**Kick-off: desktop three-axis dispensing robot**

Makers of small camera-module actuators still glue by hand. They want a benchtop robot that carries a glue syringe along taught paths over a fixture of parts. Their dispenser supplies the air pulses, so we only position the syringe. We plan 500 a year, at a factory cost near 1,400 euros.

**Work**
- Strokes 300 x 300 mm level and 100 mm vertical. 500 mm/s level, 250 mm/s vertical.
- 6 kg of fixture and parts, up to 80 mm high. 2 kg of tool at the syringe.
- Repeatability at the needle 0.02 mm.
- A half-inch needle, which adds 24 mm below the syringe's outlet, must reach the surface that carries the fixture.
- After a needle change the operator must be able to shift the needle sideways by hand, at least 4 mm either way, without re-teaching.

**Fits with**
- Syringe barrels of 30 and 55 cc, 27 mm across, Luer lock outlet to ISO 80369-7.
- Customers' fixtures: M4 threads at 50 mm pitch.
- Nine-pin pendant plug at the front. 4 mm air tube.
- 230 V mains, 350 W supply.

**Place**
- A bench bay 700 wide, 800 deep and 900 mm high, with everything that moves.
- At most 45 kg, as two people lift it in.
- Dry indoor workshop. Spilled glue or solvent 3 mm deep on the base must not run inside.
- A hand pressing 100 N on top of the base must not reach moving parts.

**Safety and service**
- An emergency stop takes power off the motors. The syringe must not drop at a stop or a power cut.
- Two shifts a day. Electric leads that flex must be changeable without opening the base.

**Us**
We build small machines, mostly from sheet and plate. There is money for two dedicated tools on this product, no more. Two fitters assemble it with hand tools and a dial gauge.

---

## What the loads come to

I plan on 3 m/s², which reaches 500 mm/s in 0.17 s. A 400 x 295 x 12 mm aluminium table weighs 3.8 kg. With its saddle and ball blocks that is 4.5 kg, and with the work 10.5 kg, so it needs 10.5 x 3 = 32 N. The head with a 2 kg tool is estimated at 6.9 kg and needs 21 N. The vertical slide weighs about 14 N and its tool 20 N, so 34 N must be held when power fails.

## Who moves: the work or the bridge

| Choice | Option | Result |
|---|---|---|
| Layout | **Fixed bridge, table moves front to back** | 10.5 kg moves; the head has a beam held at both ends |
| | Moving bridge | About 18.4 kg moves and needs 55 N; both feet must be driven in step |
| | Arm from one column | At equal span and section it bends FL³/3EI against FL³/192EI, 64 times as much |
| Drive | **Toothed belt, 60 mm a turn** | 500 mm/s at 500 rpm |
| | Ball screw, 10 mm lead | 3,000 rpm, where a plain stepper has little torque left; dearer |
| Frame | **Plates inside a sheet skin** | Columns stand metal to metal on 12 mm plate |
| | Sheet base carries the columns | The bridge would stand on 1.5 mm sheet |
| Table | **Aluminium** | 3.8 kg |
| | Steel | 11.1 kg, which could take the robot past 45 kg |

The fixed bridge costs bench depth, because the table runs out past the base. The bay allows that.

## One belt drive, used three times

All axes share a NEMA 23 stepper, a 20-tooth pulley, a 9 mm belt of 3 mm pitch and an idler on two 686 bearings. The pitch radius is 9.55 mm, so 1.2 N m holds 1.2 / 0.00955, or about 125 N. I count on about half of that in motion, 60 N, against the 32 N that the table needs. The X and Y belts are set to 30 N a run, which puts 60 N on a motor shaft that I take to be good for about 78 N.

The cost aim rules out encoders. Each axis homes on a slotted sensor. A full step is 60 / 200 = 0.3 mm, so 0.02 mm rests on microstepping and low friction.

A belt lets the vertical slide fall. Its motor therefore has a power-off brake of 1 N m, or 105 N at the belt, three times the load. An extension spring of 9 to 22 N roughly balances the slide. Near the top of its stroke the loaded slide needs 34 + 3.4 x 3 - 9 = 35 N to start upwards.

## Rails and the overhanging head

- **X:** two size 15 rails, 390 long and 70 apart. The syringe hangs 140 mm ahead of their seats. If the whole 6.9 kg hung there, the moment would put 68 x 140 / 70 = 136 N on each block, against a rating of 11.4 kN. There is one 61 mm block a rail; two would need 429 mm of rail for 306 mm of travel, and the beam is 426 long.
- **Y:** two 15 mm miniature rails, 104 apart, with two blocks each. A 6 kg load at the table's far end, 239 mm from the saddle's middle, adds 59 x 239 / 72 / 2 + 59 / 4 = 113 N to a block, against 4.6 kN.
- **Z:** one 15 mm miniature rail with two blocks 43 apart. 34 N at 84 mm gives 66 N a block.

X and Y end on polyurethane bumpers. The loaded table arrives with ½ x 10.5 x 0.5² = 1.3 J.

## Two dies: column and beam

Both tools go into extrusions. The beam is an H, 135 high, with motor and cables behind its web and rails and belt in front. The column is a 27 x 110 hollow section with two 12 mm webs that carry the screws. Turned end for end, the same bar makes the other column. That uses 517 m of column and 213 m of beam a year.

## Squaring the bridge with a dial gauge

Four pins stand under the column feet. Only the left front one has a close hole in the frame; the others have 5.5 mm holes for 5 mm pins. The fitters swing the bridge about that pin until X is square to Y, then bolt it. The 0.25 mm of play, 439 mm from the pivot, gives about ±0.17 mm over 300 mm.

## Keeping glue out of the Y drive

The table must reach through the deck to its rails. A rim 5 mm high runs round the deck's window, and a fixed cover sits over it. Two channels, 30 mm wide and 7 mm deep, are welded lengthwise under the cover as ribs and clear the saddle by 2 mm. Between rim and cover is a slot 6 mm high, in which the saddle's 4 mm web runs. Silicone seals the gaps where the column pads come through. The bend reliefs at the deck's corners are backed with aluminium tape and filled with an epoxy sealer that stands the powder's oven.

## Holding and trimming the syringe

The syringe's collar seats in a 90° cone, and a thumb screw presses the barrel into a vee, so a new syringe returns to the same place. The needle's lugs pass a 9 mm hole below the cone. An M4 screw shifts the carrier 0.7 mm a turn, a spring takes up its play, and a lock screw holds it.

## Pieces and how they are made

At 500 a year, sheet and plate need no tools of their own.

| Pieces | Material | Process | What it asks of the shape |
|---|---|---|---|
| Base shell, rim, recesses, rear panel, Y cover and its ribs | steel DC01 | laser, bend, weld rim, recesses and ribs in, seal the deck's corners, powder | 1.5 and 2 mm, reliefs at the bends |
| Tray, flags, chain bracket | steel DC01 | laser, bend, zinc | simple folds |
| Head cover and its sides | aluminium 5052 | laser, roll or bend, weld, powder | one rolled strip, two side plates |
| Column facings, caps | aluminium 5052 | laser, powder | flat |
| Beam strips, rear cover | aluminium 6061 | laser, powder | flat |
| Columns, beam | aluminium 6063 | extrude, saw, mill | constant section |
| Bed, cross plates, column pads, end plates and blocks, saddle, table, carriage, Z plate, bracket and slide, belt and tension blocks, holder | aluminium 6061 | mill from plate; end blocks, Z plate, Z tension block and holder anodised black | 5.5 mm inside corners on most plate outlines |
| Legs, deck posts | aluminium 6061 | turn | plain bar |
| Idler pins, trim knob | stainless 303 | turn | |
| Spring and stop posts | free-cutting steel | turn, zinc | |
| Springs | spring steel | coil | |

Bought: rails, motors, pulleys, belts, sensors, drivers, supply, drag chain, keypad, buttons and syringe.

## Power, leads and air

A 24 V, 350 W supply feeds the controller board. The drivers and the dispenser's valve take up to 6 A, or 144 W, through two stop relays in series. Each of the emergency stop's two contacts feeds the coil of one relay, and either relay alone cuts off the drivers, with their charging resistor, and the brake's coil. That coil runs through contacts of its own, so the charge left in the drivers can't hold the brake open. Only Reset pulls the relays in again, from a capacitor that charges once both have dropped. Their contacts are linked, so a welded one keeps Reset from working. A transistor bridges the charging resistor.

Leads rise inside the right column and cross to the head in a drag chain of 42 mm radius, 8.4 times the thickest lead. The Z leads part at a plug behind the beam's rear cover, so the flexing length is changed there.

## Assembly and service

1. Pin and bolt bed and cross plates; add legs, posts and the Y drive.
2. Lower the shell over the frame; fit saddle, cover and table.
3. Build the bridge on the bench, set it on its pins, square it and bolt it from below.
4. Add the Z axis, then tray, rear panel, head cover, chain and holder.

The Y belt is tensioned with the rear panel off, the X belt through a hole in the left column, with the beam's rear cover off to reach its lock screw.

## Check against the brief

- **Strokes:** met, 300 x 300 x 100 mm, with 3 mm of overrun at each end level and 2 mm vertically.
- **Speed and payload:** met by calculation; of 60 N the table needs 32 N and the loaded slide 35 N. Torque at 500 rpm is to be tested.
- **Repeatability 0.02 mm:** to be tested. The outlet gives an estimated 0.013 mm per newton fore and aft, so a needle that drags on the work with 1.5 N uses up the allowance; for such work slide and holder must be stiffened.
- **Needle reach:** met by 1 mm; the outlet comes down to 23 mm above the table. For shorter needles, or if tolerances use up that 1 mm, the holder can be screwed on 17 mm lower.
- **80 mm parts:** met, 99 mm under a raised half-inch needle.
- **Hand trim:** the travel is met, 5 mm either way against 4 mm. By hand alone it is missed: the lock screw behind the holder needs a hex key and must give way to a clamping lever.
- **Syringe, fixture, pendant and air fits; 230 V, 350 W:** met; 27 mm barrel in a 27.5 mm bore, M4 threads at 50 mm, DE-9 socket, 4 mm union, and 24 x 14.6 = 350 W.
- **Bay:** met. The chain sweeps out on the left, to about 590 mm overall width. The table's sweep makes the depth 706 mm, 155 of it behind the base. Height is 800 mm.
- **45 kg:** estimated at 36 to 41 kg; to be weighed.
- **Spills:** met at the Y drive, 5 mm of rim against 3 mm, and at the deck's corners, where open bend reliefs would let solvent in to the 230 V and are filled with sealer before painting. Not yet at the columns: they meet their pads level with the deck, so silicone must close that joint too, or solvent can seep down the cable ways. The beam's slots and the head's underside stay open to dust.
- **100 N hand:** met by calculation for the cover alone, to be tested. Without ribs the Y cover would bend 100 x 442³ / (48 x 210,000 x 990) = 0.9 mm, and the saddle's web runs only 1 mm below the cover's side skirts. A hand on one edge is carried by about half the section, which would bend 100 x 442³ / (48 x 210,000 x 495) = 1.7 mm, so they would touch. With its rib, half the section bends 100 x 442³ / (48 x 210,000 x 2,210) = 0.4 mm. That leaves 0.6 mm for the sag of deck and rim under the cover's ends, which has still to be worked out; if it is more, deck posts must go nearer the ends. The two ribs add 0.4 kg. The beam's wide front strip is not made to be pushed.
- **Stop and power cut:** met for taking power off the motors, which either relay does, and for holding, 105 N against 34 N, but how far the slide sinks before the brake closes is to be worked out from its closing time and tested. If one contact drove both relays, a short across it would defeat the stop. With a relay for each contact the other relay still drops, which cuts off the motors and closes the brake, and Reset then stays dead until the short is mended or the mains is switched off and on. Switching drops the held relay too, so the robot can then run again with the short, and only the other contact stops it. The manual must therefore say that a Reset that stays dead after a stop calls for a repair, not for the mains switch. That alone leaves the hazard open: the board, which reads both relays back, must also store the fault and keep the drivers off after switching on. This is to be tested with each contact bridged in turn.
- **Flexing leads:** met; their life at two shifts a day is to be tested, and with it that of belts, brake and springs. The rails carry under a twentieth of their rating. The air tube is one length from the rear panel and does need the base opened.
- **Cost:** not costed; parts and hours must be added up against the 1,400 euros before the dies are ordered. Belts, steppers without encoders, shared drive parts and two dies serve it.

design.py (build123d, millimetres) builds the pieces and their assembly, and ends with product, the parts list, where each made piece names the folder of its shop programs. Its other words: bodies: what moves as one, the first standing still; joins: how the copies of a body hold; joints: a tree, each at 0 in the pose drawn; holds_by: the pair that keeps a setting, or hand, or load; stops: copies that meet at the end of a range; loops: pins that close a linkage; couples: gears, screws, belts and cables; springs: their two ends; cables: drawn only; order: each copy with the way it comes from, and how far; show: about six seconds of the product at work; limp: a chain's hinge; carries: the load of its use; yearly: how many are made in a year; spec: the ratings, loads, sizes and flows of such a product; drives: what moves each axis; tools: tool points with their payload. Part 1 of 4:

FILE: design.py
"""Desktop three-axis dispensing robot, strokes 300 x 300 x 100: table on Y, head on X, syringe on Z."""
import functools
import itertools
import math
from collections import namedtuple

from build123d import *


# ---------------------------------------------------------------- sizes
PITCH = {3: 0.5, 4: 0.7, 5: 0.8, 6: 1.0, 8: 1.25}  # ISO metric coarse
CLEARANCE = {3: 3.4, 4: 4.5, 5: 5.5, 6: 6.6, 8: 9}
COUNTERBORE = {3: 6.5, 4: 8, 5: 9.5, 6: 11}
SUNK = {3: 3.5, 4: 4.5, 5: 5.5, 6: 6.5}  # depth of a counterbore
CLINCH_HOLE, COUNTERSINK = {3: 4.2, 4: 5.4}, 6.8
DOWEL_D, DOWEL_L, DOWEL_SEAT, DOWEL_DEEP = 5, 16, 4.97, 10  # m6 pins, pressed into the seat and sliding in the mating piece
DOWEL_SLOT = (6, 5.03)  # takes the second pin of a pair, and points at the first
DOWEL_FREE = 5.5  # for all foot dowels but one: the bridge is swung about that one until X is square to Y, then bolted
CORNER_R = 5.5  # milled inside corners
SHEET, BEND_R, RELIEF, SEAM = 1.5, 1.5, 1.5, 0.2
BEND = SHEET + BEND_R
FIT = 0.5  # play a side between a bent, coated cover and what it slides over

# Base
BASE_W, BASE_H, BEVEL = 480, 135, 10
BASE_D = 500
FOOT_D, FOOT_H = 30, 12
DECK, FLOOR, FRONT, INSIDE = FOOT_H + BASE_H, FOOT_H + SHEET, -BASE_D / 2, BASE_W / 2 - SHEET
INNER = INSIDE - FIT  # half the width of what goes into the shell
REAR_LIP, TRAY_SIDE, TRAY_END, PANEL_SIDE = 15, 19, 12, 18  # flanges
KEYPAD_AT, KEYPAD, KEYPAD_CUT, KEYPAD_STUD = (-146, FRONT, 92), (126, 45, 5), (108, 35), 59
RECESS_AT, RECESS = (113, FRONT + SHEET, 64.5), (163, 52, 10.5)
POCKET_AT, POCKET = (-149.5, FRONT + SHEET, 41), (51, 28, 13.5)
CONTROL_PITCH, BUTTON_D, STOP_D = 41, 19, 16
BUTTON_X, STOP_X = [k * CONTROL_PITCH for k in (-1.5, -0.5, 1.5)], 0.5 * CONTROL_PITCH
DSUB_SCREWS = 25  # D-sub, shell E
INLET_AT, INLET_CUT, INLET_SCREWS = (-130, 70), (27.5, 47.5), 40  # IEC 60320 C14 with switch
FAN_AT, FAN_SCREWS, FAN_T, VENT_AT = (110, 68), 50, 25, (-112, -150)  # 60 mm fan
TRIGGER_AT, AIR_AT, PORT_D = (165, 88), (222, 42), 12
TRAY_SCREW_Y, TRAY_SCREW_Z, PANEL_SCREW_Y, PANEL_SCREW_Z = (-190, 0, 190), 23, 240, (45, 95)
SUPPLY_AT, SUPPLY_HOLES, TERMINAL_X, TERMINAL_Y = (-165, -10), (50, 150), [9.5 * k for k in range(-4, 5)], 99  # under the closed part of the deck
SUPPLY_THREAD = (4, 4)  # size and depth: a screw that enters deeper can touch live parts
FILTER_AT, FILTER_HOLES = (-135, 150), 64
TRAY_EARTHS, PANEL_EARTH_AT, SHELL_EARTH_AT, FRAME_EARTH_AT = [(-75, 215), (-72, 112)], (-65, 60), (60, 60), (-50, 45)
TAG_T, TAG_L, TOOTHED_T = 0.8, 17, 0.5  # ring terminal and toothed washer
DRIVER_AT, DRIVER_W, DRIVER_HOLES = [(140, 150), (10, 10), (140, 25)], 75.5, 112  # X, Y and Z driver
BOARD_AT, BOARD, BOARD_HOLES, STANDOFF_H, TERMINAL_H = (15, 155), (100, 150, 1.6), (92, 71), 10, 10  # fuse and plugs are reached through the rear opening
SOCKETS = {  # middles of the board's connectors
    "supply": (-27, 67), "fan": (-11, 68), "brake": (3, 68), "drives": (19, 67), "trigger": (34, 68),
    "Y step": (43, 52), "X step": (43, 34), "Z step": (43, 16), "Y home": (43, -16), "X home": (43, -32), "Z home": (43, -48),
    "keypad": (-30, -68), "pendant": (-12, -68), "stop": (6, -68), "buttons": (27, -68)}
CROSS_T, CROSS_NOTCH = 12, (64, 80)  # inner frame
LEG_D, LEG_X, LEG_Y, DECK_POST_D, DECK_POST_X = 25, 195, 25, 16, 90
LEG_TOP_THREAD, LEG_FOOT_THREAD, DECK_POST_THREAD = (6, 15), (8, 21), (6, 13)  # size and depth

# Bridge
COLUMN_W, COLUMN_H, COLUMN_D, FACING_T, CAP_T, CAP_R = 27, 520, 110, 2, 3, 6
BRIDGE_Y, TOP = 130, DECK + COLUMN_H
COLUMN_X, COLUMN_Y = (BASE_W - COLUMN_W) / 2, BRIDGE_Y + FACING_T + COLUMN_D / 2
COLUMN_WALL, COLUMN_END, COLUMN_WEB, COLUMN_WEB_Y, FOOT_SCREW_X = 5, 11, 12, 34, 6
FOOT_DOWEL, BEAM_DOWEL, PAD_LIP = (-7, 49.5), (43.5, 5), BEND + RELIEF - FIT
FLUTE_Y, FLUTE_W, FLUTE_DEPTH = 11, 28, 1
FACING_SCREWS = (14, 198, 390)
BEAM_L, BEAM_H, SLOT_W, WIDE_STRIP = BASE_W - 2 * COLUMN_W, 135, 15, 55
NARROW_STRIP = (BEAM_H - WIDE_STRIP) / 2 - SLOT_W
BEAM_FRONT, BEAM_FLANGE, BEAM_BOSS = 50, 4, (12, 14.5)  # from the motor's face
BEAM_BACK = BEAM_FRONT - COLUMN_D + SHEET
BOSS_Y, BOSS_Z = 58, [BEAM_FRONT - COLUMN_D / 2 + s * COLUMN_WEB_Y for s in (-1, 1)]
CAP_SCREW_Y = 48.5
STRIP_SCREW_X, WIDE_SCREW_Y, NARROW_SCREW_Y = 206, 12.5, 50.5
REAR_SCREW_X, REAR_SCREW_Y = (-190, 0, 190), 59.5
WINDOW_Z, WINDOW_D, SENSOR_WAY = 556, 24, (-194, 19)  # cable ways in column and web
SENSOR_WAY_D = 12  # its bush passes the sensor's plug
JUNCTION_AT, JUNCTION_L, JUNCTION_LUG, JUNCTION_FOOT = (110, 36.5), 14, 14, 3  # the plug of the drag chain's leads, behind the web

# Belt drive, the same on all axes: x along the travel, z from the motor's face
MOTOR_SIDE, MOTOR_L, MOTOR_HOLES, MOTOR_PILOT, MOTOR_FLANGE, SHAFT_D = 56.4, 56, 47.14, 38.1, 5, 8  # NEMA 23
BRAKE_D, BRAKE_L, BRAKE_DISC = 56, 34, (40, 5)  # on the back of the Z motor
BRAKE_DISC_Z, BRAKE_LEAD_Z = -MOTOR_L - 5, -MOTOR_L - 22
MOTOR_WALL, BELT_Z = 7, 17
BELT_PITCH, BELT_W, BELT_BACK, BELT_LAND, BELT_TOOTH, TEETH = 3, 9, 0.8, 0.38, 1.15, 20  # HTD 3M
PITCH_R = TEETH * BELT_PITCH / (2 * math.pi)
LAND_R = round(PITCH_R - BELT_LAND, 2)
PULLEY_FACE, PULLEY_FLANGE, HUB_L = 10.3, 1.2, 7.5
HUB_Z = -(PULLEY_FACE + HUB_L) / 2 - PULLEY_FLANGE
CLAMP_L, CLAMP_H, CLAMP_CAP_T, CLAMP_SCREWS, CLAMP_MOUNT = 28, 18, 3, (10, 6.2), 5
GROOVE_D, GROOVE_DEPTH, GROOVE_X = 2, 1.25, [k * BELT_PITCH for k in range(-4, 5)]
PIN_STUD, PIN_COLLAR_D, PIN_COLLAR_H, PIN_FLATS, PIN_SHOULDER_D, PIN_THREAD = 14, 14, 2.5, 12, 8, (4, 7)
BEARING_BORE, BEARING_D, BEARING_W = 6, 13, 5  # 686
PIN_Z, PIN_D = MOTOR_WALL + 0.2, BEARING_BORE - 0.01  # g6
IDLER_RIB_D, IDLER_RIB_W = 11.5, 2  # the shoulder between the outer rings; a spacer as wide lies between the inner ones
BEARING_STACK = 2 * BEARING_W + IDLER_RIB_W
PIN_SEAT = BELT_Z - PIN_Z - BEARING_STACK / 2
PIN_TOP = PIN_SEAT + BEARING_STACK - 0.2
TENSION_W, TENSION_T, TENSION_NOSE, TENSION_TAIL, TENSION_LOCK, IDLER_SLOT = 20, 10, 20, 28, 19, PIN_COLLAR_D + 0.2
# The jack screws set 30 N a run on X and Y (53 Hz, plucked) and 25 N on Z (76 Hz); a tighter belt overloads the motor's shaft
TAKE_UP, SLACK = 3, 7  # the idler's travel from and toward the motor; a belt passes the pulley's flange at 5.5
SENSOR_HOLES, FLAG_T, FLAG_W, FLAG_H, FLAG_FOOT, FLAG_HOLE, FLAG_SCREWS = 19, 1, 18, 12, 11, 7, 10
FLAG_BLADE = FLAG_HOLE - FLAG_T / 2
BUMPER_D, BUMPER_H, BUMPER_SEAT, END_T = 15, 10, 2.2, 10
Guide = namedtuple("Guide", "width height waist pitch screw head sink top gap block_w block_l steel_l along across deep")
GUIDE_15 = Guide(15, 15, 11, 60, 4, 7.5, 5.3, 28, 4.3, 34, 61.4, 39.4, 26, 26, 5)
MINI_15 = Guide(15, 10, 12.6, 40, 3, 6, 4.5, 16, 4, 32, 42.1, 26.7, 20, 25, 4)
SEAT_Z = 10  # rail seats of X and Y
STROKE, OVERRUN, MOTOR_X, X_IDLER_X, Y_IDLER_X = 300, 3, 183, -183, -186
REACH = STROKE / 2 + OVERRUN

# X axis
X_RAIL_L, X_RAIL_Y, X_RAIL_HOLES = 390, (WIDE_STRIP + SLOT_W) / 2, 6
X_CARRIAGE_Z, CARRIAGE_T = SEAT_Z + GUIDE_15.top, 10
X_CARRIAGE = (2 * (STRIP_SCREW_X - END_T / 2 - BUMPER_H - REACH), 108)
RIB_T, RIB_H, RIB_SCREW_X, RIB_DOWEL_X, X_FLAG_X = 11, 8, 26, 16, 30
X_SENSOR_Y, X_SENSOR_Z = -6, X_CARRIAGE_Z + CARRIAGE_T / 2 - FLAG_BLADE  # beside the crest of the idler's flange

# Y axis: x is forward, so that the idler's jack and lock screws lie at the rear opening
Y_MID, Y_POSE = 13, 87
Y_RAIL_L, Y_RAIL_Y, Y_RAIL_HOLES, Y_BLOCK_X, Y_SENSOR_Y = 430, 52, 11, 36, 28
SADDLE_Z, SADDLE, SADDLE_T, SADDLE_RIB = SEAT_Z + MINI_15.top, (110, 178, 22), 8, 12
BED_Z, BED = DECK + 2 - SADDLE_Z, (SADDLE[0] + 2 * (REACH + BUMPER_H), 144, 12)
BED_SCREW_Y, BED_SCREW_X, CROSS_X = 65.5, (-40, 24), COLUMN_Y - Y_MID
Y_SENSOR_WAY = (-192, Y_SENSOR_Y - 4)
Y_COVER_W, Y_COVER_H, Y_COVER_SCREW = 148, 21, (221, 11)
Y_COVER_T, Y_SKIRT, Y_EAR = 2, 10, Y_COVER_SCREW[0] - 6
COVER_RIB, COVER_RIB_X = (30, 440, 7), 45  # width, length and depth; they clear the saddle by 2
Y_END_X = (BED[0] + END_T) / 2
RIM_X, RIM_Y, RIM_Z = Y_COVER_W / 2 - Y_COVER_T - FIT, Y_END_X + END_T / 2 + FIT + SHEET, (-7, 5)  # the slot between rim and skirt is 6 high
SADDLE_WEB, SADDLE_KEEL = 4, RIM_X - SHEET - 1.5  # the web runs in that slot, the keel inside the rim
TABLE, TABLE_PITCH, TABLE_GRID = (295, 400, 12), 50, (6, 8)
FIXTURE_X, FIXTURE_Y = (-125, -25, 75, 125), (-162, -135, -35, 65, 165)
TABLE_SHIFT, TABLE_SCREW, TABLE_DOWEL, RIB_Y = 39, 45, 22, (SADDLE[1] - SADDLE_RIB) / 2
PAD_H, DECK_POST_H, LEG_H = DECK - BED_Z, DECK - SHEET - BED_Z, BED_Z - CROSS_T - FOOT_H

# Z axis: x is up from the rail's middle
Z_MID, Z_POSE, Z_STROKE, Z_OVERRUN, Z_IDLER_X = 640, 50, 100, 2, -109
Z_REACH = Z_STROKE / 2 + Z_OVERRUN
Z_RAIL_L, Z_RAIL_HOLES, Z_BLOCK_X, Z_MOTOR_X = 190, 5, 21.5, 125
HEAD_W, HEAD_BOTTOM, HEAD_TOP, HEAD_R, HEAD_NOTCH = 95, 514, 800, 30, (58, 31)
HEAD_FRONT, HEAD_SIDE, HOOD_BACK, HOOD_BOTTOM = 54, 127, 182, 672
HEAD_D, HEAD_H, HOOD_Z = HOOD_BACK - HEAD_FRONT, HEAD_TOP - HEAD_BOTTOM, HOOD_BOTTOM - HEAD_BOTTOM
LEAD_Y, LEAD_NOTCH = 162, (16, 32)
Z_PLATE_W, Z_PLATE_T, Z_PLATE_FOOT, Z_FORK, Z_NOTCH = HEAD_W - 2 * (SHEET + FIT), 10, -130, 29, 5.5 + SLACK
SLIDE_FACE, SLIDE_T, SLIDE_FOOT_T, TONGUE_W = 8, 20, 10, 44  # the outlet gives 0.013 mm a newton, fore and aft
SLIDE_BACK = SLIDE_FACE - SLIDE_T
Z_SEAT = SLIDE_BACK - MINI_15.top
Z_PLATE_MID = Z_SEAT - Z_PLATE_T / 2
BRACKET_SCREWS, HEAD_SCREW_X, CHAIN_SCREW_X = (20, 37), (-100, 58, 86), (113, 125)
SLIDE_W, SLIDE_TOP, SLIDE_FOOT, OPENING_W, OPENING, ACCESS_X = 68, 42, -272, 32, (-213, -41), -26
POST_D, POST_H, POST_NECK, POST_NECK_D, POST_NECK_W, POST_PIN_D, POST_PIN_Z, POST_Y = 10, 14, 10, 5, 3, 2.5, 4.5, -26
POST_STUD, STOP_STUD = (4, 7), (6, 9)  # thread and length
UPPER_POST_X, LOWER_POST_X, Z_SENSOR_Y, Z_FLAG_X = 138, -125, 30, -6
Z_SENSOR_WAY, Z_AIR_WAY, COUPLER_AT, COUPLER_D, COUPLER_L, COUPLER_LUG = (86, 22), (76, -37), (-108, -40.5), 10, 32, 8.5
Z_EARS, Z_EAR_T, Z_LOCK, Z_TENSION_TOP, Z_JACK_L = 40, 6, (-7, 13.7), 6.5, 20
SLEEVE_D, SLEEVE_L = 16, 10  # buffer on the slide's stop post
Z_STOP_X = Z_REACH + (SLEEVE_D + POST_D) / 2
Z_SPRING_D, Z_SPRING_WIRE = 13, 1.2  # 9 N at the top of the stroke and 22 N at the bottom, against a slide of 14 N
HOOK = (POST_NECK_D + Z_SPRING_WIRE) / 2
Z_SPRING_L = UPPER_POST_X - Z_POSE - LOWER_POST_X + 2 * HOOK

# Drag chain
LINK_PITCH, LINK_H, LINK_W, LINK_WALL, LINKS, CHAIN_R, LINK_TURN = 33, 22, 28, 2, 18, 42, 47
CHAIN_FIXED_X, CHAIN_MOVING_X, CHAIN_Z = 140, -105, TOP + LINK_H / 2
CHAIN_Y = 200
LANES = {"motor": (5, -6.5), "sensor": (3, -1.5), "brake": (3, 2.5), "air": (4, 7)}  # each lead's diameter and place across the chain
LINK_INSIDE = LINK_W - 4 * LINK_WALL - 0.4
FIXED_SCREW, MOVING_SCREW, END_SCREW_Y, CHAIN_WAY_X, CHAIN_WAY = 38, 22, 5.5, 20, (26, 22, 3.5)
CHAIN_TOP, BRACKET_T, BRACKET_OUT, BRACKET_H = CHAIN_Z + 2 * CHAIN_R + LINK_H / 2, 2, 45, 26

# Syringe holder: y from the slide's face, z from the trim screw
TRIM_Z, TRIM_Y, TRIM_WAY = 376, -16, 5
TRIM_ROD, ROD_IN_KNOB, KNOB_BORE, TRIM_LOCK_Z = 75, 6, 6, -11
HOLDER_W, HOLDER_T, HOLDER_Z, HOLDER_SCREW_X, HOLDER_SCREW_Z = 65, 8, (-39, 83), 14, (47, 64)
HOLDER_DROP = HOLDER_SCREW_Z[1] - HOLDER_SCREW_Z[0]  # a third row of threads in the slide sets the holder so much lower for short needles
CHEEK_T, CHEEK_D, CHEEK_H, CHEEK_SCREW_Z = 8.5, 26, 81, 30
CARRIER_W, CARRIER_T, NOSE_Z, NOSE_T, NOSE_R = 22, 16, -68.5, 8.5, 3
LUER_D, LUER_TAPER, LUER_L, LUER_OUT, LUER_THREAD = 4, 0.06, 9, 2.5, 8  # male Luer lock, ISO 80369-7
COLLAR_D, COLLAR_FACE = 11, 10
NOSE_BORE, NOSE_HOLE, NOSE_LAND = 12, 9, 0.5  # a 90 degree cone between them centres the collar; a needle's lugs, 7.8 across, pass from below
CONE_Z, COLLAR_Z = [NOSE_Z + NOSE_LAND + (d - NOSE_HOLE) / 2 for d in (NOSE_BORE, COLLAR_FACE)]
RING_W, RING_Z, RING_H, RING_SCREW_X, RING_SUNK, RING_PLAY = 38, 11, 13, 7, 5, 0.5
GUIDE_PIN_X, GUIDE_PIN_Z, SPRING_POCKET = 5.5, -21, 6
SYRINGE_Y, SYRINGE_D, SYRINGE_L = -48, 27, 150
KNOB_D, KNOB_L, KNOB_NECK_D, KNOB_GRIP, KNOB_THREAD = 7, 31 + CHEEK_T, KNOB_BORE - 0.05, 12, (4, 7.5)
TRIM_SPRING_D, TRIM_SPRING_WIRE, TRIM_SPRING_L = 6, 0.6, (HOLDER_W - CARRIER_W) / 2 + SPRING_POCKET

# ---------------------------------------------------------------- frames
RIGHT, LEFT, BACK, FORE, UP, DOWN = (1, 0, 0), (-1, 0, 0), (0, 1, 0), (0, -1, 0), (0, 0, 1), (0, 0, -1)
STANDING = (Align.CENTER, Align.CENTER, Align.MIN)


def frame(origin, x_dir, z_dir):
    return Plane(origin, x_dir, z_dir).location


WEB_Y, BEAM_Z = BRIDGE_Y + FACING_T + BEAM_FRONT, TOP - BEAM_H / 2
SLIDE_Y = WEB_Y - X_CARRIAGE_Z - CARRIAGE_T - RIB_H - Z_PLATE_T + Z_SEAT
WORLD = Location()
X_AXIS, Y_AXIS, Z_AXIS = frame((0, WEB_Y, BEAM_Z), RIGHT, FORE), frame((0, Y_MID, BED_Z), FORE, UP), frame((0, SLIDE_Y, Z_MID), UP, FORE)
CARRIAGE_AT, SADDLE_AT, SLIDE_AT = X_AXIS * Pos(0, 0, X_CARRIAGE_Z), Y_AXIS * Pos(Y_POSE, 0, SADDLE_Z), Z_AXIS * Pos(Z_POSE, 0, 0)
TABLE_AT = Pos(0, Y_MID - Y_POSE + TABLE_SHIFT, BED_Z + SADDLE_Z + SADDLE[2])
HOLDER_AT = Pos(0, SLIDE_Y - SLIDE_FACE, TRIM_Z)
CROSS_AT = [Pos(0, Y_MID, BED_Z - CROSS_T) * Rot(0, 0, turn) * Pos(0, CROSS_X, 0) for turn in (0, 180)]
KEYPAD_FACE = frame(KEYPAD_AT, RIGHT, FORE)
RECESS_FACE, POCKET_FACE = [frame(at, RIGHT, FORE) * Pos(0, 0, -size[2]) for at, size in ((RECESS_AT, RECESS), (POCKET_AT, POCKET))]
BOARD_FACE = Pos(*BOARD_AT, FOOT_H + STANDOFF_H)


def on_rear(at, inward=0):
    return frame((at[0], -FRONT - inward, at[1]), LEFT, BACK)


# ---------------------------------------------------------------- hole patterns
def both(half, middle=0):
    return middle - half, middle + half


def row(pitch, count):
    return [(k - (count - 1) / 2) * pitch for k in range(count)]


def grid(*axes):
    """Every point that the given values of x, y and z make."""
    return list(itertools.product(*[a if isinstance(a, (list, tuple)) else [a] for a in axes]))


def level(points, z):
    return [(p[0], p[1], z) for p in points]


def block_holes(guide, middles):
    return [p for x, y in middles for p in grid(both(guide.along / 2, x), both(guide.across / 2, y))]


def motor_holes(x):
    return grid(both(MOTOR_HOLES / 2, x), both(MOTOR_HOLES / 2))


X_BLOCKS, Y_BLOCKS, Z_BLOCKS = grid(0, both(X_RAIL_Y)), grid(both(Y_BLOCK_X), both(Y_RAIL_Y)), grid(both(Z_BLOCK_X), 0)
X_RAIL_SCREWS = grid(row(GUIDE_15.pitch, X_RAIL_HOLES), both(X_RAIL_Y))
Y_RAIL_SCREWS = grid(row(MINI_15.pitch, Y_RAIL_HOLES), both(Y_RAIL_Y))
Z_RAIL_SCREWS = grid(row(MINI_15.pitch, Z_RAIL_HOLES), 0)
FOOT_SCREWS = grid(both(FOOT_SCREW_X), both(COLUMN_WEB_Y))
COLUMN_SCREWS = [(side + x, y) for side in both(COLUMN_X) for x, y in FOOT_SCREWS]
FOOT_DOWELS, COLUMN_DOWELS = grid(FOOT_DOWEL[0], both(FOOT_DOWEL[1])), grid(both(COLUMN_X + FOOT_DOWEL[0]), both(FOOT_DOWEL[1]))
BEAM_DOWELS = grid(both(BEAM_DOWEL[0]), BEAM_DOWEL[1])
Y_COVER_SCREWS = grid(both(Y_COVER_SCREW[0]), Y_COVER_SCREW[1])
CROSS_SCREWS, CROSS_DOWELS, CROSS_END_Y = grid(both(BED_SCREW_Y), BED_SCREW_X), grid(both(BED_SCREW_Y), 0), both(COLUMN_D / 2 - 8)
BED_DOWELS = grid(both(CROSS_X), both(BED_SCREW_Y))
FEET = grid(both(LEG_X), both(CROSS_X + LEG_Y, Y_MID))
FRAME_SCREWS = [(y + dy, BED_Z - CROSS_T / 2) for y in both(CROSS_X, Y_MID) for dy in CROSS_END_Y]
TRAY_SCREWS, PANEL_SCREWS = grid(TRAY_SCREW_Y, TRAY_SCREW_Z), grid(PANEL_SCREW_Y, PANEL_SCREW_Z)
SUPPLY_SCREWS = grid(both(SUPPLY_HOLES[0] / 2, SUPPLY_AT[0]), both(SUPPLY_HOLES[1] / 2, SUPPLY_AT[1]))
DRIVER_SCREWS = [(x, y) for x, middle in DRIVER_AT for y in both(DRIVER_HOLES / 2, middle)]
FILTER_SCREWS = grid(both(FILTER_HOLES / 2, FILTER_AT[0]), FILTER_AT[1])
BOARD_SCREWS = grid(both(BOARD_HOLES[0] / 2), row(BOARD_HOLES[1], 3))
STANDOFFS = [(BOARD_AT[0] + x, BOARD_AT[1] + y) for x, y in BOARD_SCREWS]
FAN_HOLES = grid(both(FAN_SCREWS / 2), both(FAN_SCREWS / 2))
SADDLE_DOWELS, TABLE_DOWELS = grid(TABLE_DOWEL, both(RIB_Y)), grid(both(RIB_Y), -TABLE_DOWEL - TABLE_SHIFT)
TABLE_SCREWS = grid(both(RIB_Y), both(TABLE_SCREW, -TABLE_SHIFT))
CARRIAGE_DOWELS, Z_PLATE_DOWELS = grid(both(RIB_DOWEL_X), X_RAIL_Y), grid(BEAM_Z - Z_MID + X_RAIL_Y, both(RIB_DOWEL_X))
Z_PLATE_SCREWS = grid(both(X_RAIL_Y, BEAM_Z - Z_MID), both(RIB_SCREW_X))
MOTOR_BRACKET_SCREWS = grid(both(BRACKET_SCREWS[0]), both(BRACKET_SCREWS[1]))
Z_LOCKS = grid(Z_LOCK[0], both(Z_LOCK[1]))
CLAMP_MOUNTS = grid(both(CLAMP_MOUNT), 0)
GUIDE_PINS = grid(both(GUIDE_PIN_X), -HOLDER_T, GUIDE_PIN_Z)


# ---------------------------------------------------------------- features
def mouths(points, way):
    """A place at each point, with z looking out of the face."""
    return [Plane(p, z_dir=way).location for p in points]


def block(xs, ys, zs, mode=Mode.ADD):
    with Locations((sum(xs) / 2, sum(ys) / 2, sum(zs) / 2)):
        Box(*(abs(b - a) for a, b in (xs, ys, zs)), mode=mode)


def boss(points, way, d, height):
    with Locations(*mouths(points, way)):
        Cylinder(d / 2, height, align=STANDING)


def drill(points, way, d, depth):
    with Locations(*mouths(points, way)):
        Cylinder(d / 2, depth, align=(Align.CENTER, Align.CENTER, Align.MAX), mode=Mode.SUBTRACT)


def tap(points, way, m, depth, blind=False):
    """Threads at their major diameter; a blind one is drilled three pitches deeper."""
    drill(points, way, m, depth)
    if blind:
        drill(points, way, round(m - PITCH[m], 1), depth + 3 * PITCH[m])


def counterbore(points, way, m, depth, sunk=None):
    drill(points, way, CLEARANCE[m], depth)
    drill(points, way, COUNTERBORE[m], sunk or SUNK[m])


def pad(plane, size, radius, amount, at=((0, 0),), mode=Mode.ADD):
    """Rectangles with round corners, extruded from a plane; with the full radius they are slots."""
    with BuildSketch(plane) as outline:
        with Locations(*at):
            if 2 * radius < min(size):
                RectangleRounded(*size, radius)
            else:
                SlotOverall(max(size), min(size), rotation=90 * (size[1] > size[0]))
    extrude(outline.sketch, amount, dir=plane.z_dir, mode=mode)


def window(plane, size, radius, amount, at=((0, 0),)):
    pad(plane, size, radius, amount, at, Mode.SUBTRACT)


def dowel_pair(points, way, depth):
    """A reamed hole for the first pin, and a slot for the second."""
    hole, slot = map(Vector, points)
    drill([hole], way, DOWEL_D, depth)
    window(Plane(slot, slot - hole, way), DOWEL_SLOT, DOWEL_SLOT[1] / 2, -depth)


def shape(plane, corners):
    """A sketch through corners (u, v) or (u, v, radius)."""
    points = [c[:2] for c in corners]
    clockwise = sum(a[0] * b[1] - a[1] * b[0] for a, b in zip(points, points[1:] + points[:1])) < 0
    with BuildSketch(plane) as outline:
        Polygon(*points[::-1 if clockwise else 1], align=None)
        for radius in sorted({c[2] for c in corners if len(c) > 2}):
            fillet([v for v in outline.vertices() if any(c[2:] == (radius,) and math.dist(c[:2], (v.X, v.Y)) < 1e-4 for c in corners)], radius)
    return outline.sketch


def prism(plane, corners, amount, mode=Mode.ADD):
    extrude(shape(plane, corners), amount, dir=plane.z_dir, mode=mode)


def symmetric(half):
    return [*half, *[(-c[0], *c[1:]) for c in reversed(half)]]


def turned(corners, mode=Mode.ADD):
    """Revolves (radius, z) corners about z."""
    revolve(shape(Plane.XZ, corners), Axis.Z, mode=mode)


def hexagon(across, zs, mode=Mode.ADD):
    with BuildSketch(Plane.XY.offset(zs[0])) as outline:
        RegularPolygon(across / 2, 6, major_radius=False)
    extrude(outline.sketch, zs[1] - zs[0], mode=mode)


def fold(plane, outside, span, t=SHEET, radii=None):
    """Bent sheet: the outside of its section runs anticlockwise on the plane, and span is its extent along the normal."""
    points = [Vector(p) for p in outside]
    radii = radii or [t] * (len(points) - 2)
    normals = [(b - a).normalized().rotate(Axis.Z, 90) for a, b in zip(points, points[1:])]
    inside = [p + (n + m) * t / (1 + n.dot(m)) for p, n, m in zip(points, normals[:1] + normals, normals + normals[-1:])]
    sides = [[(p.X, p.Y, *r) for p, r in zip(line, [(), *[(r + more,) for r in radii], ()])] for line, more in ((points, t), (inside, 0))]
    prism(plane.offset(span[0]), sides[0] + sides[1][::-1], span[1] - span[0])


def side_holes(points, half, d, depth):
    """Holes at (y, z) in both side walls."""
    for way in (LEFT, RIGHT):
        drill([(way[0] * half, *p) for p in points], way, d, depth)


def motor_seat(x):
    """NEMA 23 face in the motor wall."""
    drill([(x, 0, MOTOR_WALL)], UP, MOTOR_PILOT + 0.1, MOTOR_WALL)
    tap(level(motor_holes(x), MOTOR_WALL), UP, 5, MOTOR_WALL)


def tension_slots(at, z, depth, width, way):
    """Slots for the idler's travel; way is 1 in the fixed piece and -1 in the block that moves."""
    window(Plane.XY.offset(z), (width + SLACK + TAKE_UP, width), width / 2, depth, [(x + way * (SLACK - TAKE_UP) / 2, y) for x, y in at])


def column_way(z, depth, at):
    """The cables' way into a column."""
    window(Plane.XY.offset(z), (16, 44), 8, depth, at)


# ---------------------------------------------------------------- base
def make_base_shell():
    half, low = BASE_W / 2, DECK - BEND - RELIEF
    nose = FRONT + BEVEL + BEND
    with BuildPart() as shell:
        fold(Plane.YZ, [(nose, DECK), (FRONT + BEVEL, DECK), (FRONT, DECK - BEVEL), (FRONT, FOOT_H)], both(half))
        fold(Plane.YZ, [(-FRONT, DECK - REAR_LIP), (-FRONT, DECK), (nose, DECK)], both(half - BEND - 1))
        fold(Plane.XZ, [(half, FOOT_H), (half, DECK), (-half, DECK), (-half, FOOT_H)], (COLUMN_D / 2 + FIT - COLUMN_Y, -nose - RELIEF))
        edge, knee = FRONT + SHEET + SEAM, DECK - BEVEL - 1
        for x in (-half, INSIDE):  # the sides close the corners
            prism(Plane.YZ.offset(x), [(edge, FOOT_H), (-FRONT, FOOT_H), (-FRONT, low), (edge + low - knee, low), (edge, knee)], SHEET)
        window(Plane.XY.offset(DECK), (2 * RIM_X + SEAM, 2 * RIM_Y + SEAM), BEND, -SHEET, [(0, Y_MID)])  # for the Y drive
        window(Plane.XY.offset(DECK), (COLUMN_W + 2 * FIT, COLUMN_D + 2 * FIT), 1, -SHEET, grid(both(COLUMN_X), COLUMN_Y))  # the column pads stand through the deck
        side_holes(FRAME_SCREWS + TRAY_SCREWS + PANEL_SCREWS, half, 5, SHEET)
        drill([(-half, *SHELL_EARTH_AT)], LEFT, 4, SHEET)  # for a flush earth stud
        for at, size in ((KEYPAD_AT, KEYPAD_CUT), (RECESS_AT, RECESS), (POCKET_AT, POCKET)):
            window(Plane.XZ.offset(-FRONT), size[:2], 0.8, -SHEET, [(at[0], at[2])])
        drill(grid(both(KEYPAD_STUD, KEYPAD_AT[0]), FRONT, KEYPAD_AT[2]), FORE, CLEARANCE[3], SHEET)
    return shell.part


def make_deck_rim():
    """Half of the upstand round the deck's window; it keeps spills out and carries the Y cover"""
    with BuildPart() as rim:
        fold(Plane.XY, [(SEAM / 2, -RIM_Y), (RIM_X, -RIM_Y), (RIM_X, RIM_Y), (SEAM / 2, RIM_Y)], RIM_Z)
        for s in (-1, 1):
            block((RIM_X - SHEET, RIM_X), (s * Y_EAR, s * (RIM_Y - BEND - 1)), (RIM_Z[1], Y_COVER_SCREW[1] + 5))
        drill([(RIM_X, *p) for p in Y_COVER_SCREWS], RIGHT, CLINCH_HOLE[3], SHEET)
    return rim.part


def pan(width, height, depth):
    """An open box of these inside sizes, with its floor's face on z = 0."""
    x, y = width / 2 + SHEET, height / 2 + SHEET
    fold(Plane.XZ, [(-x, depth), (-x, -SHEET), (x, -SHEET), (x, depth)], both(y - BEND - 0.8))
    fold(Plane.YZ, [(-y, depth), (-y, -SHEET), (y, -SHEET), (y, depth)], both(x - BEND - 0.8))
    for s in (-1, 1):
        block(both(width / 2 - SEAM), (s * height / 2, s * y), (BEND_R + 0.5, depth))
        block((s * width / 2, s * x), both(height / 2), (BEND_R + 0.5, depth))


def make_button_recess():
    with BuildPart() as recess:
        pan(*RECESS)
        drill(grid(BUTTON_X, 0, 0), UP, BUTTON_D + 0.2, SHEET)
        drill([(STOP_X, 0, 0)], UP, STOP_D + 0.2, SHEET)
    return recess.part


def d_shell(width, height, radius):
    """The outline of a D-sub shell, its sides at 10 degrees."""
    lean = height / 2 * math.tan(math.radians(10))
    return symmetric([(width / 2 - lean, -height / 2, radius), (width / 2 + lean, height / 2, radius)])


def make_socket_pocket():
    with BuildPart() as pocket:
        pan(*POCKET)
        prism(Plane.XY, d_shell(17.6, 9.4, 2.5), -SHEET, Mode.SUBTRACT)  # D-sub, shell E, mounted from behind
        drill(grid(both(DSUB_SCREWS / 2), 0, 0), UP, 3.2, SHEET)
    return pocket.part


def make_tray():  # bottom panel that carries the electrics
    end = -FRONT - SHEET - 0.5
    with BuildPart() as tray:
        fold(Plane.XZ, [(-INNER, FOOT_H + TRAY_SIDE), (-INNER, FOOT_H), (INNER, FOOT_H), (INNER, FOOT_H + TRAY_SIDE)], both(end - BEND - RELIEF))
        fold(Plane.YZ, [(-end, FOOT_H + TRAY_END), (-end, FOOT_H), (end, FOOT_H), (end, FOOT_H + TRAY_END)], both(INNER - BEND - RELIEF))
        side_holes(TRAY_SCREWS, INNER, CLINCH_HOLE[4], SHEET)
        drill(level(FEET, FLOOR), UP, FOOT_D + 2, SHEET)  # it comes off over the feet
        drill(level(SUPPLY_SCREWS, FLOOR), UP, CLEARANCE[4], SHEET)
        drill(level(DRIVER_SCREWS + FILTER_SCREWS + STANDOFFS, FLOOR), UP, CLINCH_HOLE[3], SHEET)
        drill(level(TRAY_EARTHS, FLOOR), UP, 4, SHEET)
        window(Plane.XY.offset(FOOT_H), (4, 50), 2, SHEET, grid([VENT_AT[0] + x for x in row(9, 12)], VENT_AT[1]))  # air inlet
    return tray.part


def make_rear_panel():
    low, high = PANEL_SCREW_Z[0] - 11, PANEL_SCREW_Z[1] + 11
    wall, top = (-FRONT - SHEET, -FRONT), DECK - REAR_LIP - 0.5
    with BuildPart() as panel:
        fold(Plane.XY, [(INNER, -FRONT - PANEL_SIDE), (INNER, -FRONT), (-INNER, -FRONT), (-INNER, -FRONT - PANEL_SIDE)], (low, high))
        block(both(INNER - BEND - 1), wall, (FOOT_H, top))
        for zs in ((FOOT_H, low - 2), (high + 2, top)):
            block(both(INNER), wall, zs)
        side_holes(PANEL_SCREWS, INNER, CLINCH_HOLE[4], SHEET)
        window(Plane(on_rear(INLET_AT)), INLET_CUT, 1.5, -SHEET)
        drill(grid(both(INLET_SCREWS / 2, INLET_AT[0]), -FRONT, INLET_AT[1]), BACK, CLINCH_HOLE[3], SHEET)
        for x in row(7, 7):  # the fan's guard
            window(Plane(on_rear(FAN_AT)), (4.5, round(2 * math.sqrt(28 ** 2 - x ** 2))), 2.25, -SHEET, [(x, 0)])
        drill([(FAN_AT[0] + x, -FRONT, FAN_AT[1] + z) for x, z in FAN_HOLES], BACK, CLEARANCE[4], SHEET)
        drill([(x, -FRONT, z) for x, z in (TRIGGER_AT, AIR_AT)], BACK, PORT_D + 0.2, SHEET)
        drill([(PANEL_EARTH_AT[0], -FRONT, PANEL_EARTH_AT[1])], BACK, 4, SHEET)
    return panel.part


def make_cross_plate():
    x, y = CROSS_NOTCH[0] / 2, COLUMN_D / 2
    with BuildPart() as plate:
        prism(Plane.XY, symmetric([(INNER, -y), (INNER, y), (x, y), (x, y - CROSS_NOTCH[1], CORNER_R)]), CROSS_T)
        window(Plane.XY, (66, 66), 12, CROSS_T, grid(both(140), 0))
        column_way(0, CROSS_T, grid(both(COLUMN_X), 0))
        counterbore(level(CROSS_SCREWS + grid(both(DECK_POST_X), BED_SCREW_X[0]), 0), DOWN, 6, CROSS_T)
        drill(level(COLUMN_SCREWS + grid(both(LEG_X), LEG_Y), 0), DOWN, CLEARANCE[6], CROSS_T)
        tap([(*FRAME_EARTH_AT, 0)], DOWN, 4, CROSS_T)
        dowel_pair(level(CROSS_DOWELS, 0), DOWN, CROSS_T)
        drill(level(COLUMN_DOWELS[:1], 0), DOWN, DOWEL_D, CROSS_T)
        drill(level(COLUMN_DOWELS[1:], 0), DOWN, DOWEL_FREE, CROSS_T)
        for way in (LEFT, RIGHT):
            tap(grid(way[0] * INNER, CROSS_END_Y, CROSS_T / 2), way, 4, 8, blind=True)
    return plate.part


def make_leg():
    with BuildPart() as leg:
        Cylinder(LEG_D / 2, LEG_H, align=STANDING)
        chamfer(leg.edges().filter_by(GeomType.CIRCLE), 0.5)
        tap([(0, 0, LEG_H)], UP, *LEG_TOP_THREAD, blind=True)
        tap([(0, 0, 0)], DOWN, *LEG_FOOT_THREAD, blind=True)
    return leg.part


def make_deck_post():
    with BuildPart() as post:
        Cylinder(DECK_POST_D / 2, DECK_POST_H, align=STANDING)
        chamfer(post.edges().filter_by(GeomType.CIRCLE), 0.5)
        tap([(0, 0, 0)], DOWN, *DECK_POST_THREAD, blind=True)
    return post.part


def make_column_pad():
    """Carries a column metal to metal; its lip fills the shell's notch, and silicone seals the gap round it"""
    with BuildPart() as spacer:
        pad(Plane.XY, (COLUMN_W, COLUMN_D), 1, PAD_H)
        block((INNER - COLUMN_X, COLUMN_W), both(COLUMN_D), (0, PAD_H - PAD_LIP), Mode.SUBTRACT)
        drill(level(FOOT_SCREWS, PAD_H), UP, CLEARANCE[6], PAD_H)
        drill(level(FOOT_DOWELS, PAD_H), UP, DOWEL_SEAT, PAD_H)
        column_way(0, PAD_H, [(0, 0)])
    return spacer.part


# ---------------------------------------------------------------- Y axis
def make_y_bed():
    shoulder, channel = Y_RAIL_Y + MINI_15.width / 2, Y_RAIL_Y - MINI_15.width / 2 - 0.5
    with BuildPart() as bed:
        Box(*BED, align=STANDING)
        block(both(BED[0] / 2), both(shoulder), (SEAT_Z, BED[2]), Mode.SUBTRACT)
        block(both(BED[0] / 2), both(channel), (MOTOR_WALL, SEAT_Z), Mode.SUBTRACT)
        tap(level(Y_RAIL_SCREWS, SEAT_Z), UP, 3, SEAT_Z)
        motor_seat(MOTOR_X)
        tension_slots([(Y_IDLER_X, 0)], 0, MOTOR_WALL, IDLER_SLOT, 1)
        tap([(Y_IDLER_X + TENSION_LOCK, 0, MOTOR_WALL)], UP, 5, MOTOR_WALL)
        tap(grid(-STROKE / 2, both(SENSOR_HOLES / 2, Y_SENSOR_Y), MOTOR_WALL), UP, 3, MOTOR_WALL)
        drill([(*Y_SENSOR_WAY, MOTOR_WALL)], UP, SENSOR_WAY_D, MOTOR_WALL)
        tap([(s * (CROSS_X + x), y, BED[2]) for s in (-1, 1) for y, x in CROSS_SCREWS], UP, 6, BED[2])
        drill(level(BED_DOWELS, BED[2]), UP, DOWEL_SEAT, BED[2])
        for way in (LEFT, RIGHT):
            tap(grid(way[0] * BED[0] / 2, both(BED_SCREW_Y), BED[2] / 2), way, 5, 9, blind=True)
    return bed.part


def make_y_end_plate():
    half, wing, top, tab = BED[1] / 2, BED[2] + 2, SADDLE_Z + SADDLE_T + 4, 15
    with BuildPart() as plate:
        prism(Plane.YZ.offset(-END_T / 2), symmetric([(tab, -12, 3), (tab, 0, CORNER_R), (half, 0), (half, wing, 2), (tab, wing, CORNER_R), (tab, top, 3)]), END_T)
        counterbore(grid(END_T / 2, both(BED_SCREW_Y), BED[2] / 2), RIGHT, 5, END_T)
        counterbore([(END_T / 2, 0, -TENSION_T / 2)], RIGHT, 4, END_T)
        tap([(END_T / 2, 0, SADDLE_Z + SADDLE_T / 2)], RIGHT, 3, END_T)
    return plate.part


def make_y_cover():
    t, bend, gap = Y_COVER_T, 2 * Y_COVER_T, 0.5
    half, end = Y_COVER_W / 2, RIM_Y + FIT + t
    with BuildPart() as cover:
        fold(Plane.XZ, [(half, Y_COVER_H - Y_SKIRT), (half, Y_COVER_H), (-half, Y_COVER_H), (-half, Y_COVER_H - Y_SKIRT)], both(end - bend - 1), t)
        fold(Plane.YZ, [(end, gap), (end, Y_COVER_H), (-end, Y_COVER_H), (-end, gap)], both(half - bend - 1), t)
        for s in (-1, 1):
            block(both(half), (s * (end - t), s * end), (gap, Y_COVER_H - bend - t))
            for side in (-1, 1):  # ears for the side screws
                block((side * (half - t), side * half), (s * Y_EAR, s * (end - t - SEAM)), (gap, Y_COVER_H - bend - 0.5))
        side_holes(Y_COVER_SCREWS, half, CLEARANCE[3], t)
    return cover.part


def make_cover_rib():
    """Channel welded by its edges under the Y cover, so that a hand on the cover can't press it onto the saddle"""
    x, depth = COVER_RIB[0] / 2, COVER_RIB[2]
    with BuildPart() as rib:
        fold(Plane.XZ, [(-x, depth), (-x, 0), (x, 0), (x, depth)], both(COVER_RIB[1] / 2))
    return rib.part


def make_saddle():
    with BuildPart() as saddle:
        Box(*SADDLE, align=STANDING)
        block(both(SADDLE[0] / 2), both(SADDLE[1] / 2 - SADDLE_RIB), (SADDLE_T, SADDLE[2]), Mode.SUBTRACT)
        for s in (-1, 1):
            block(both(SADDLE[0] / 2), (s * SADDLE_KEEL, s * SADDLE[1]), (0, SADDLE_T - SADDLE_WEB), Mode.SUBTRACT)
        counterbore(level(block_holes(MINI_15, Y_BLOCKS), SADDLE_T), UP, 3, SADDLE_T)
        counterbore(level(CLAMP_MOUNTS, SADDLE_T), UP, 4, SADDLE_T)
        tap(grid(both(FLAG_SCREWS / 2), Y_SENSOR_Y - FLAG_BLADE, 0), DOWN, 3, SADDLE_T)
        tap(grid(both(TABLE_SCREW), both(RIB_Y), SADDLE[2]), UP, 5, 12, blind=True)
        drill(level(SADDLE_DOWELS, SADDLE[2]), UP, DOWEL_SEAT, SADDLE[2])
    return saddle.part


def make_table():
    with BuildPart() as table:
        pad(Plane.XY, TABLE[:2], 2, TABLE[2])
        tap(grid(row(TABLE_PITCH, TABLE_GRID[0]), row(TABLE_PITCH, TABLE_GRID[1]), TABLE[2]), UP, 4, TABLE[2])
        counterbore(level(grid(FIXTURE_X, FIXTURE_Y) + TABLE_SCREWS, TABLE[2]), UP, 5, TABLE[2])
        dowel_pair(level(TABLE_DOWELS, TABLE[2]), UP, TABLE[2])
    return table.part


# ---------------------------------------------------------------- bridge and X axis
def column_section(side):
    """Hollow extrusion with two webs for the screws and a flute in its inner face; side is 1 on the right."""
    bore, inner, outer = COLUMN_W - 2 * COLUMN_WALL, COLUMN_WEB_Y + COLUMN_WEB / 2, COLUMN_D / 2 - COLUMN_END
    with BuildSketch() as section:
        RectangleRounded(COLUMN_W, COLUMN_D, 0.5)
        RectangleRounded(bore, 2 * COLUMN_WEB_Y - COLUMN_WEB, 3, mode=Mode.SUBTRACT)
        with Locations(*grid(0, both((inner + outer) / 2))):
            RectangleRounded(bore, outer - inner, 1.5, mode=Mode.SUBTRACT)
        with Locations((-side * COLUMN_W / 2, FLUTE_Y)):
            RectangleRounded(2 * FLUTE_DEPTH, FLUTE_W, 0.8, mode=Mode.SUBTRACT)
    return section.sketch


def column_dowels(side):
    """The mouths of the dowel holes in the foot, and of those in the inner face."""
    return [(side * x, y, 0) for x, y in FOOT_DOWELS], [(-side * COLUMN_W / 2, WEB_Y - z - COLUMN_Y, BEAM_Z - DECK + y) for y, z in BEAM_DOWELS]


def column(side):
    in_foot, in_face = column_dowels(side)
    extrude(column_section(side), COLUMN_H - CAP_T)
    drill(in_foot[:1], DOWN, DOWEL_D, DOWEL_DEEP)
    drill(in_foot[1:], DOWN, DOWEL_FREE, DOWEL_DEEP)
    dowel_pair(in_face, (-side, 0, 0), COLUMN_WALL)
    tap(level(FOOT_SCREWS, 0), DOWN, 6, 16, blind=True)
    counterbore(grid(side * COLUMN_W / 2, both(COLUMN_WEB_Y), both(BOSS_Y, BEAM_Z - DECK)), (side, 0, 0), 6, COLUMN_W)
    tap(grid(0, -COLUMN_D / 2, FACING_SCREWS), FORE, 4, COLUMN_END)
    tap(grid(0, both(CAP_SCREW_Y), COLUMN_H - CAP_T), UP, 3, 7, blind=True)


def make_left_column():
    jack = (WEB_Y + TENSION_T / 2 - COLUMN_Y, BEAM_Z - DECK)
    with BuildPart() as post:
        column(-1)
        drill([(-COLUMN_W / 2, *jack)], LEFT, 9, COLUMN_WALL)  # way to the X belt's jack screw
        drill([(COLUMN_W / 2, *jack)], RIGHT, CLEARANCE[4], COLUMN_WALL)
    return post.part


def make_right_column():
    with BuildPart() as post:
        column(1)
        drill([(-COLUMN_W / 2, FLUTE_Y, WINDOW_Z - DECK)], LEFT, WINDOW_D, COLUMN_WALL)
    return post.part


def make_column_cap():
    with BuildPart() as cap:
        pad(Plane.XY, (COLUMN_W - 3, COLUMN_D), 1, CAP_T, [(-1.5, 0)])
        with Locations(*grid(0, both(CAP_SCREW_Y), CAP_T)):
            CounterSinkHole(CLEARANCE[3] / 2, COUNTERSINK / 2, counter_sink_angle=90)
    return cap.part


def make_column_facing():
    with BuildPart() as facing:
        prism(Plane.XZ.offset(-FACING_T / 2), [(-COLUMN_W / 2, 0), (COLUMN_W / 2, 0), (COLUMN_W / 2, COLUMN_H, CAP_R), (-COLUMN_W / 2, COLUMN_H)], FACING_T)
        drill(grid(0, -FACING_T / 2, FACING_SCREWS), FORE, CLEARANCE[4], FACING_T)
    return facing.part


def beam_section(stock=0):
    """H-shaped extrusion with rail seats, screw bosses and rear lips; stock is what the mill takes off the seats."""
    top, under = BEAM_H / 2, BEAM_H / 2 - BEAM_FLANGE
    seat, shoulder, lip = X_RAIL_Y - GUIDE_15.width / 2 - 0.5, X_RAIL_Y + GUIDE_15.width / 2 - stock, REAR_SCREW_Y - 4
    half = [(under, 0, 3), (under, BEAM_BACK + 5, 1), (lip, BEAM_BACK + 5, 1), (lip, BEAM_BACK, 1), (top, BEAM_BACK, 0.5), (top, BEAM_FRONT, 0.5), (under, BEAM_FRONT, 0.5),
            (under, MOTOR_WALL, 3), (48, MOTOR_WALL, 1), (48, SEAT_Z + 3, 1), (shoulder, SEAT_Z + 3), (shoulder, SEAT_Z + stock), (seat, SEAT_Z + stock), (seat, MOTOR_WALL, 0.5)]
    with BuildSketch(Plane.YZ) as section:
        add(shape(Plane.XY, symmetric(half)))
        with Locations(*grid(both(top - BEAM_BOSS[1] / 2), BOSS_Z)):
            RectangleRounded(BEAM_BOSS[1], BEAM_BOSS[0], 3)
    return section.sketch

def make_x_beam():
    with BuildPart() as beam:
        extrude(beam_section(), BEAM_L / 2, both=True)
        tap(level(X_RAIL_SCREWS, SEAT_Z), UP, 4, SEAT_Z)
        drill(grid(both(STRIP_SCREW_X), both(X_RAIL_Y), SEAT_Z), UP, CLEARANCE[4], SEAT_Z)
        motor_seat(MOTOR_X)
        tension_slots([(X_IDLER_X, 0)], 0, MOTOR_WALL, IDLER_SLOT, 1)
        tap([(X_IDLER_X + TENSION_LOCK, 0, MOTOR_WALL)], UP, 5, MOTOR_WALL)
        drill([(*SENSOR_WAY, MOTOR_WALL)], UP, SENSOR_WAY_D, MOTOR_WALL)
        for way in (LEFT, RIGHT):
            tap(grid(way[0] * BEAM_L / 2, both(BOSS_Y), BOSS_Z), way, 6, 17, blind=True)
        side_holes(BEAM_DOWELS, BEAM_L / 2, DOWEL_SEAT, DOWEL_DEEP)
        tap([(JUNCTION_AT[0] - JUNCTION_L / 2, JUNCTION_AT[1] - JUNCTION_LUG, MOTOR_WALL)], UP, 3, MOTOR_WALL)
        tap(grid(REAR_SCREW_X, both(REAR_SCREW_Y), BEAM_BACK), DOWN, 3, 5)
        tap(grid(CHAIN_FIXED_X + FIXED_SCREW, BEAM_H / 2, both(END_SCREW_Y, WEB_Y - CHAIN_Y)), BACK, 3, BEAM_FLANGE)
        window(Plane.XZ.offset(-BEAM_H / 2), CHAIN_WAY[:2], CHAIN_WAY[2], BEAM_FLANGE, [(CHAIN_FIXED_X + CHAIN_WAY_X, WEB_Y - CHAIN_Y)])
    return beam.part


def make_beam_end_block():  # carries the strips, a bumper and the home sensor
    foot, ear = X_RAIL_Y + 7, NARROW_SCREW_Y + 4.5
    with BuildPart() as end:
        prism(Plane.YZ.offset(-END_T / 2), symmetric([(foot, SEAT_Z), (foot, BEAM_FRONT - 13, CORNER_R), (ear, BEAM_FRONT - 13, 2), (ear, BEAM_FRONT)]), END_T)
        tap(grid(0, both(X_RAIL_Y), SEAT_Z), DOWN, 4, 12, blind=True)
        tap(grid(0, both(WIDE_SCREW_Y) + both(NARROW_SCREW_Y), BEAM_FRONT), UP, 3, 8, blind=True)
        tap([*grid(END_T / 2, -X_SENSOR_Y, both(SENSOR_HOLES / 2, X_SENSOR_Z)), (END_T / 2, -X_RAIL_Y, X_CARRIAGE_Z + CARRIAGE_T / 2)], RIGHT, 3, END_T)
    return end.part


def strip(width, thickness, holes):
    with BuildPart() as cover:
        pad(Plane.XY, (BEAM_L - 0.4, width), 1, thickness)
        drill(level(holes, thickness), UP, CLEARANCE[3], thickness)
    return cover.part


def make_narrow_strip():
    return strip(NARROW_STRIP, FACING_T, grid(both(STRIP_SCREW_X), NARROW_SCREW_Y - (BEAM_H - NARROW_STRIP) / 2))


def make_wide_strip():
    return strip(WIDE_STRIP, FACING_T, grid(both(STRIP_SCREW_X), both(WIDE_SCREW_Y)))


def make_beam_rear_cover():
    with BuildPart() as cover:
        add(strip(BEAM_H, SHEET, grid(REAR_SCREW_X, both(REAR_SCREW_Y))))
        window(Plane.XY, (4, 70), 2, SHEET, grid([MOTOR_X - 10 + x for x in row(10, 6)], 0))  # vents behind the motor
    return cover.part


def make_x_carriage():
    x, y, notch = X_CARRIAGE[0] / 2, X_CARRIAGE[1] / 2, 17
    with BuildPart() as carriage:
        prism(Plane.XY, symmetric([(x, -y, 3), (x, -notch), (X_FLAG_X, -notch, CORNER_R), (X_FLAG_X, notch, CORNER_R), (x, notch), (x, y, 3)]), CARRIAGE_T)
        for rib in both(X_RAIL_Y):
            block(both(x), both(RIB_T / 2, rib), (CARRIAGE_T, CARRIAGE_T + RIB_H))
        counterbore(level(block_holes(GUIDE_15, X_BLOCKS) + CLAMP_MOUNTS, CARRIAGE_T), UP, 4, CARRIAGE_T)
        tap(grid(both(RIB_SCREW_X), both(X_RAIL_Y), 0), DOWN, 5, CARRIAGE_T + RIB_H)
        drill(level(CARRIAGE_DOWELS, 0), DOWN, DOWEL_SEAT, CARRIAGE_T + RIB_H)
        tap(grid(-X_FLAG_X, both(FLAG_SCREWS / 2), CARRIAGE_T / 2), LEFT, 3, 7, blind=True)
    return carriage.part


# ---------------------------------------------------------------- belt drives
def belt_block(reach):
    """Lies inside the belt's loop; reach is the height from the belt's middle to the carriage."""
    with BuildPart() as clamp:
        block(both(CLAMP_L / 2), (-LAND_R, 6.5), (-CLAMP_H / 2, reach))
        window(Plane.XY.offset(-CLAMP_H / 2), (GROOVE_D, 2 * GROOVE_DEPTH), GROOVE_D / 2, CLAMP_H / 2 + reach, grid(GROOVE_X, -LAND_R))  # HTD 3M teeth
        tap(grid(both(CLAMP_SCREWS[0]), 6.5, both(CLAMP_SCREWS[1])), BACK, 3, 6.5 + LAND_R)
        tap(level(CLAMP_MOUNTS, reach), UP, 4, *((CLAMP_H, False) if reach == CLAMP_H / 2 else (9, True)))
    return clamp.part


def make_belt_block():
    return belt_block(CLAMP_H / 2)


def make_x_belt_block():
    return belt_block(X_CARRIAGE_Z - BELT_Z)


def make_belt_cap():
    with BuildPart() as cap:
        pad(Plane.XY, (CLAMP_L, CLAMP_H), 1, CLAMP_CAP_T)
        drill(grid(both(CLAMP_SCREWS[0]), both(CLAMP_SCREWS[1]), CLAMP_CAP_T), UP, CLEARANCE[3], CLAMP_CAP_T)
    return cap.part


def make_tension_block():
    """Lies behind the motor wall; its boss carries the idler's pin through a slot, and one screw locks it."""
    with BuildPart() as slider:
        pad(Plane.XY, (TENSION_NOSE + TENSION_TAIL, TENSION_W), 2, -TENSION_T, [((TENSION_TAIL - TENSION_NOSE) / 2, 0)])
        boss([(0, 0, 0)], UP, PIN_COLLAR_D, PIN_Z)
        tension_slots([(TENSION_LOCK, 0)], 0, -TENSION_T, CLEARANCE[5], -1)
        tap([(0, 0, PIN_Z)], UP, 6, PIN_Z + TENSION_T)
        tap([(-TENSION_NOSE, 0, -TENSION_T / 2)], LEFT, 4, 12, blind=True)
    return slider.part


def stud(m, length):
    """Corners of a male thread below z = 0, with its lead-in and relief."""
    root = round(m / 2 - 0.7 * PITCH[m], 1)
    return [(0, -length), (root, -length), (m / 2, -length + m / 2 - root), (m / 2, -2), (root, -2), (root, 0)]


PIN_OUTLINE = [*stud(6, PIN_STUD), (PIN_COLLAR_D / 2, 0), (PIN_COLLAR_D / 2, PIN_COLLAR_H), (PIN_SHOULDER_D / 2, PIN_COLLAR_H), (PIN_SHOULDER_D / 2, PIN_SEAT),
               (PIN_D / 2, PIN_SEAT), (PIN_D / 2, PIN_TOP - 0.5), (PIN_D / 2 - 0.3, PIN_TOP), (0, PIN_TOP)]


def flats(across, zs):
    for s in (-1, 1):
        block(both(across), (s * across / 2, s * across), zs, Mode.SUBTRACT)


def make_idler_pin():
    with BuildPart() as pin:
        turned(PIN_OUTLINE)
        flats(PIN_FLATS, (0, PIN_COLLAR_H))
        tap([(0, 0, PIN_TOP)], UP, *PIN_THREAD, blind=True)
    return pin.part
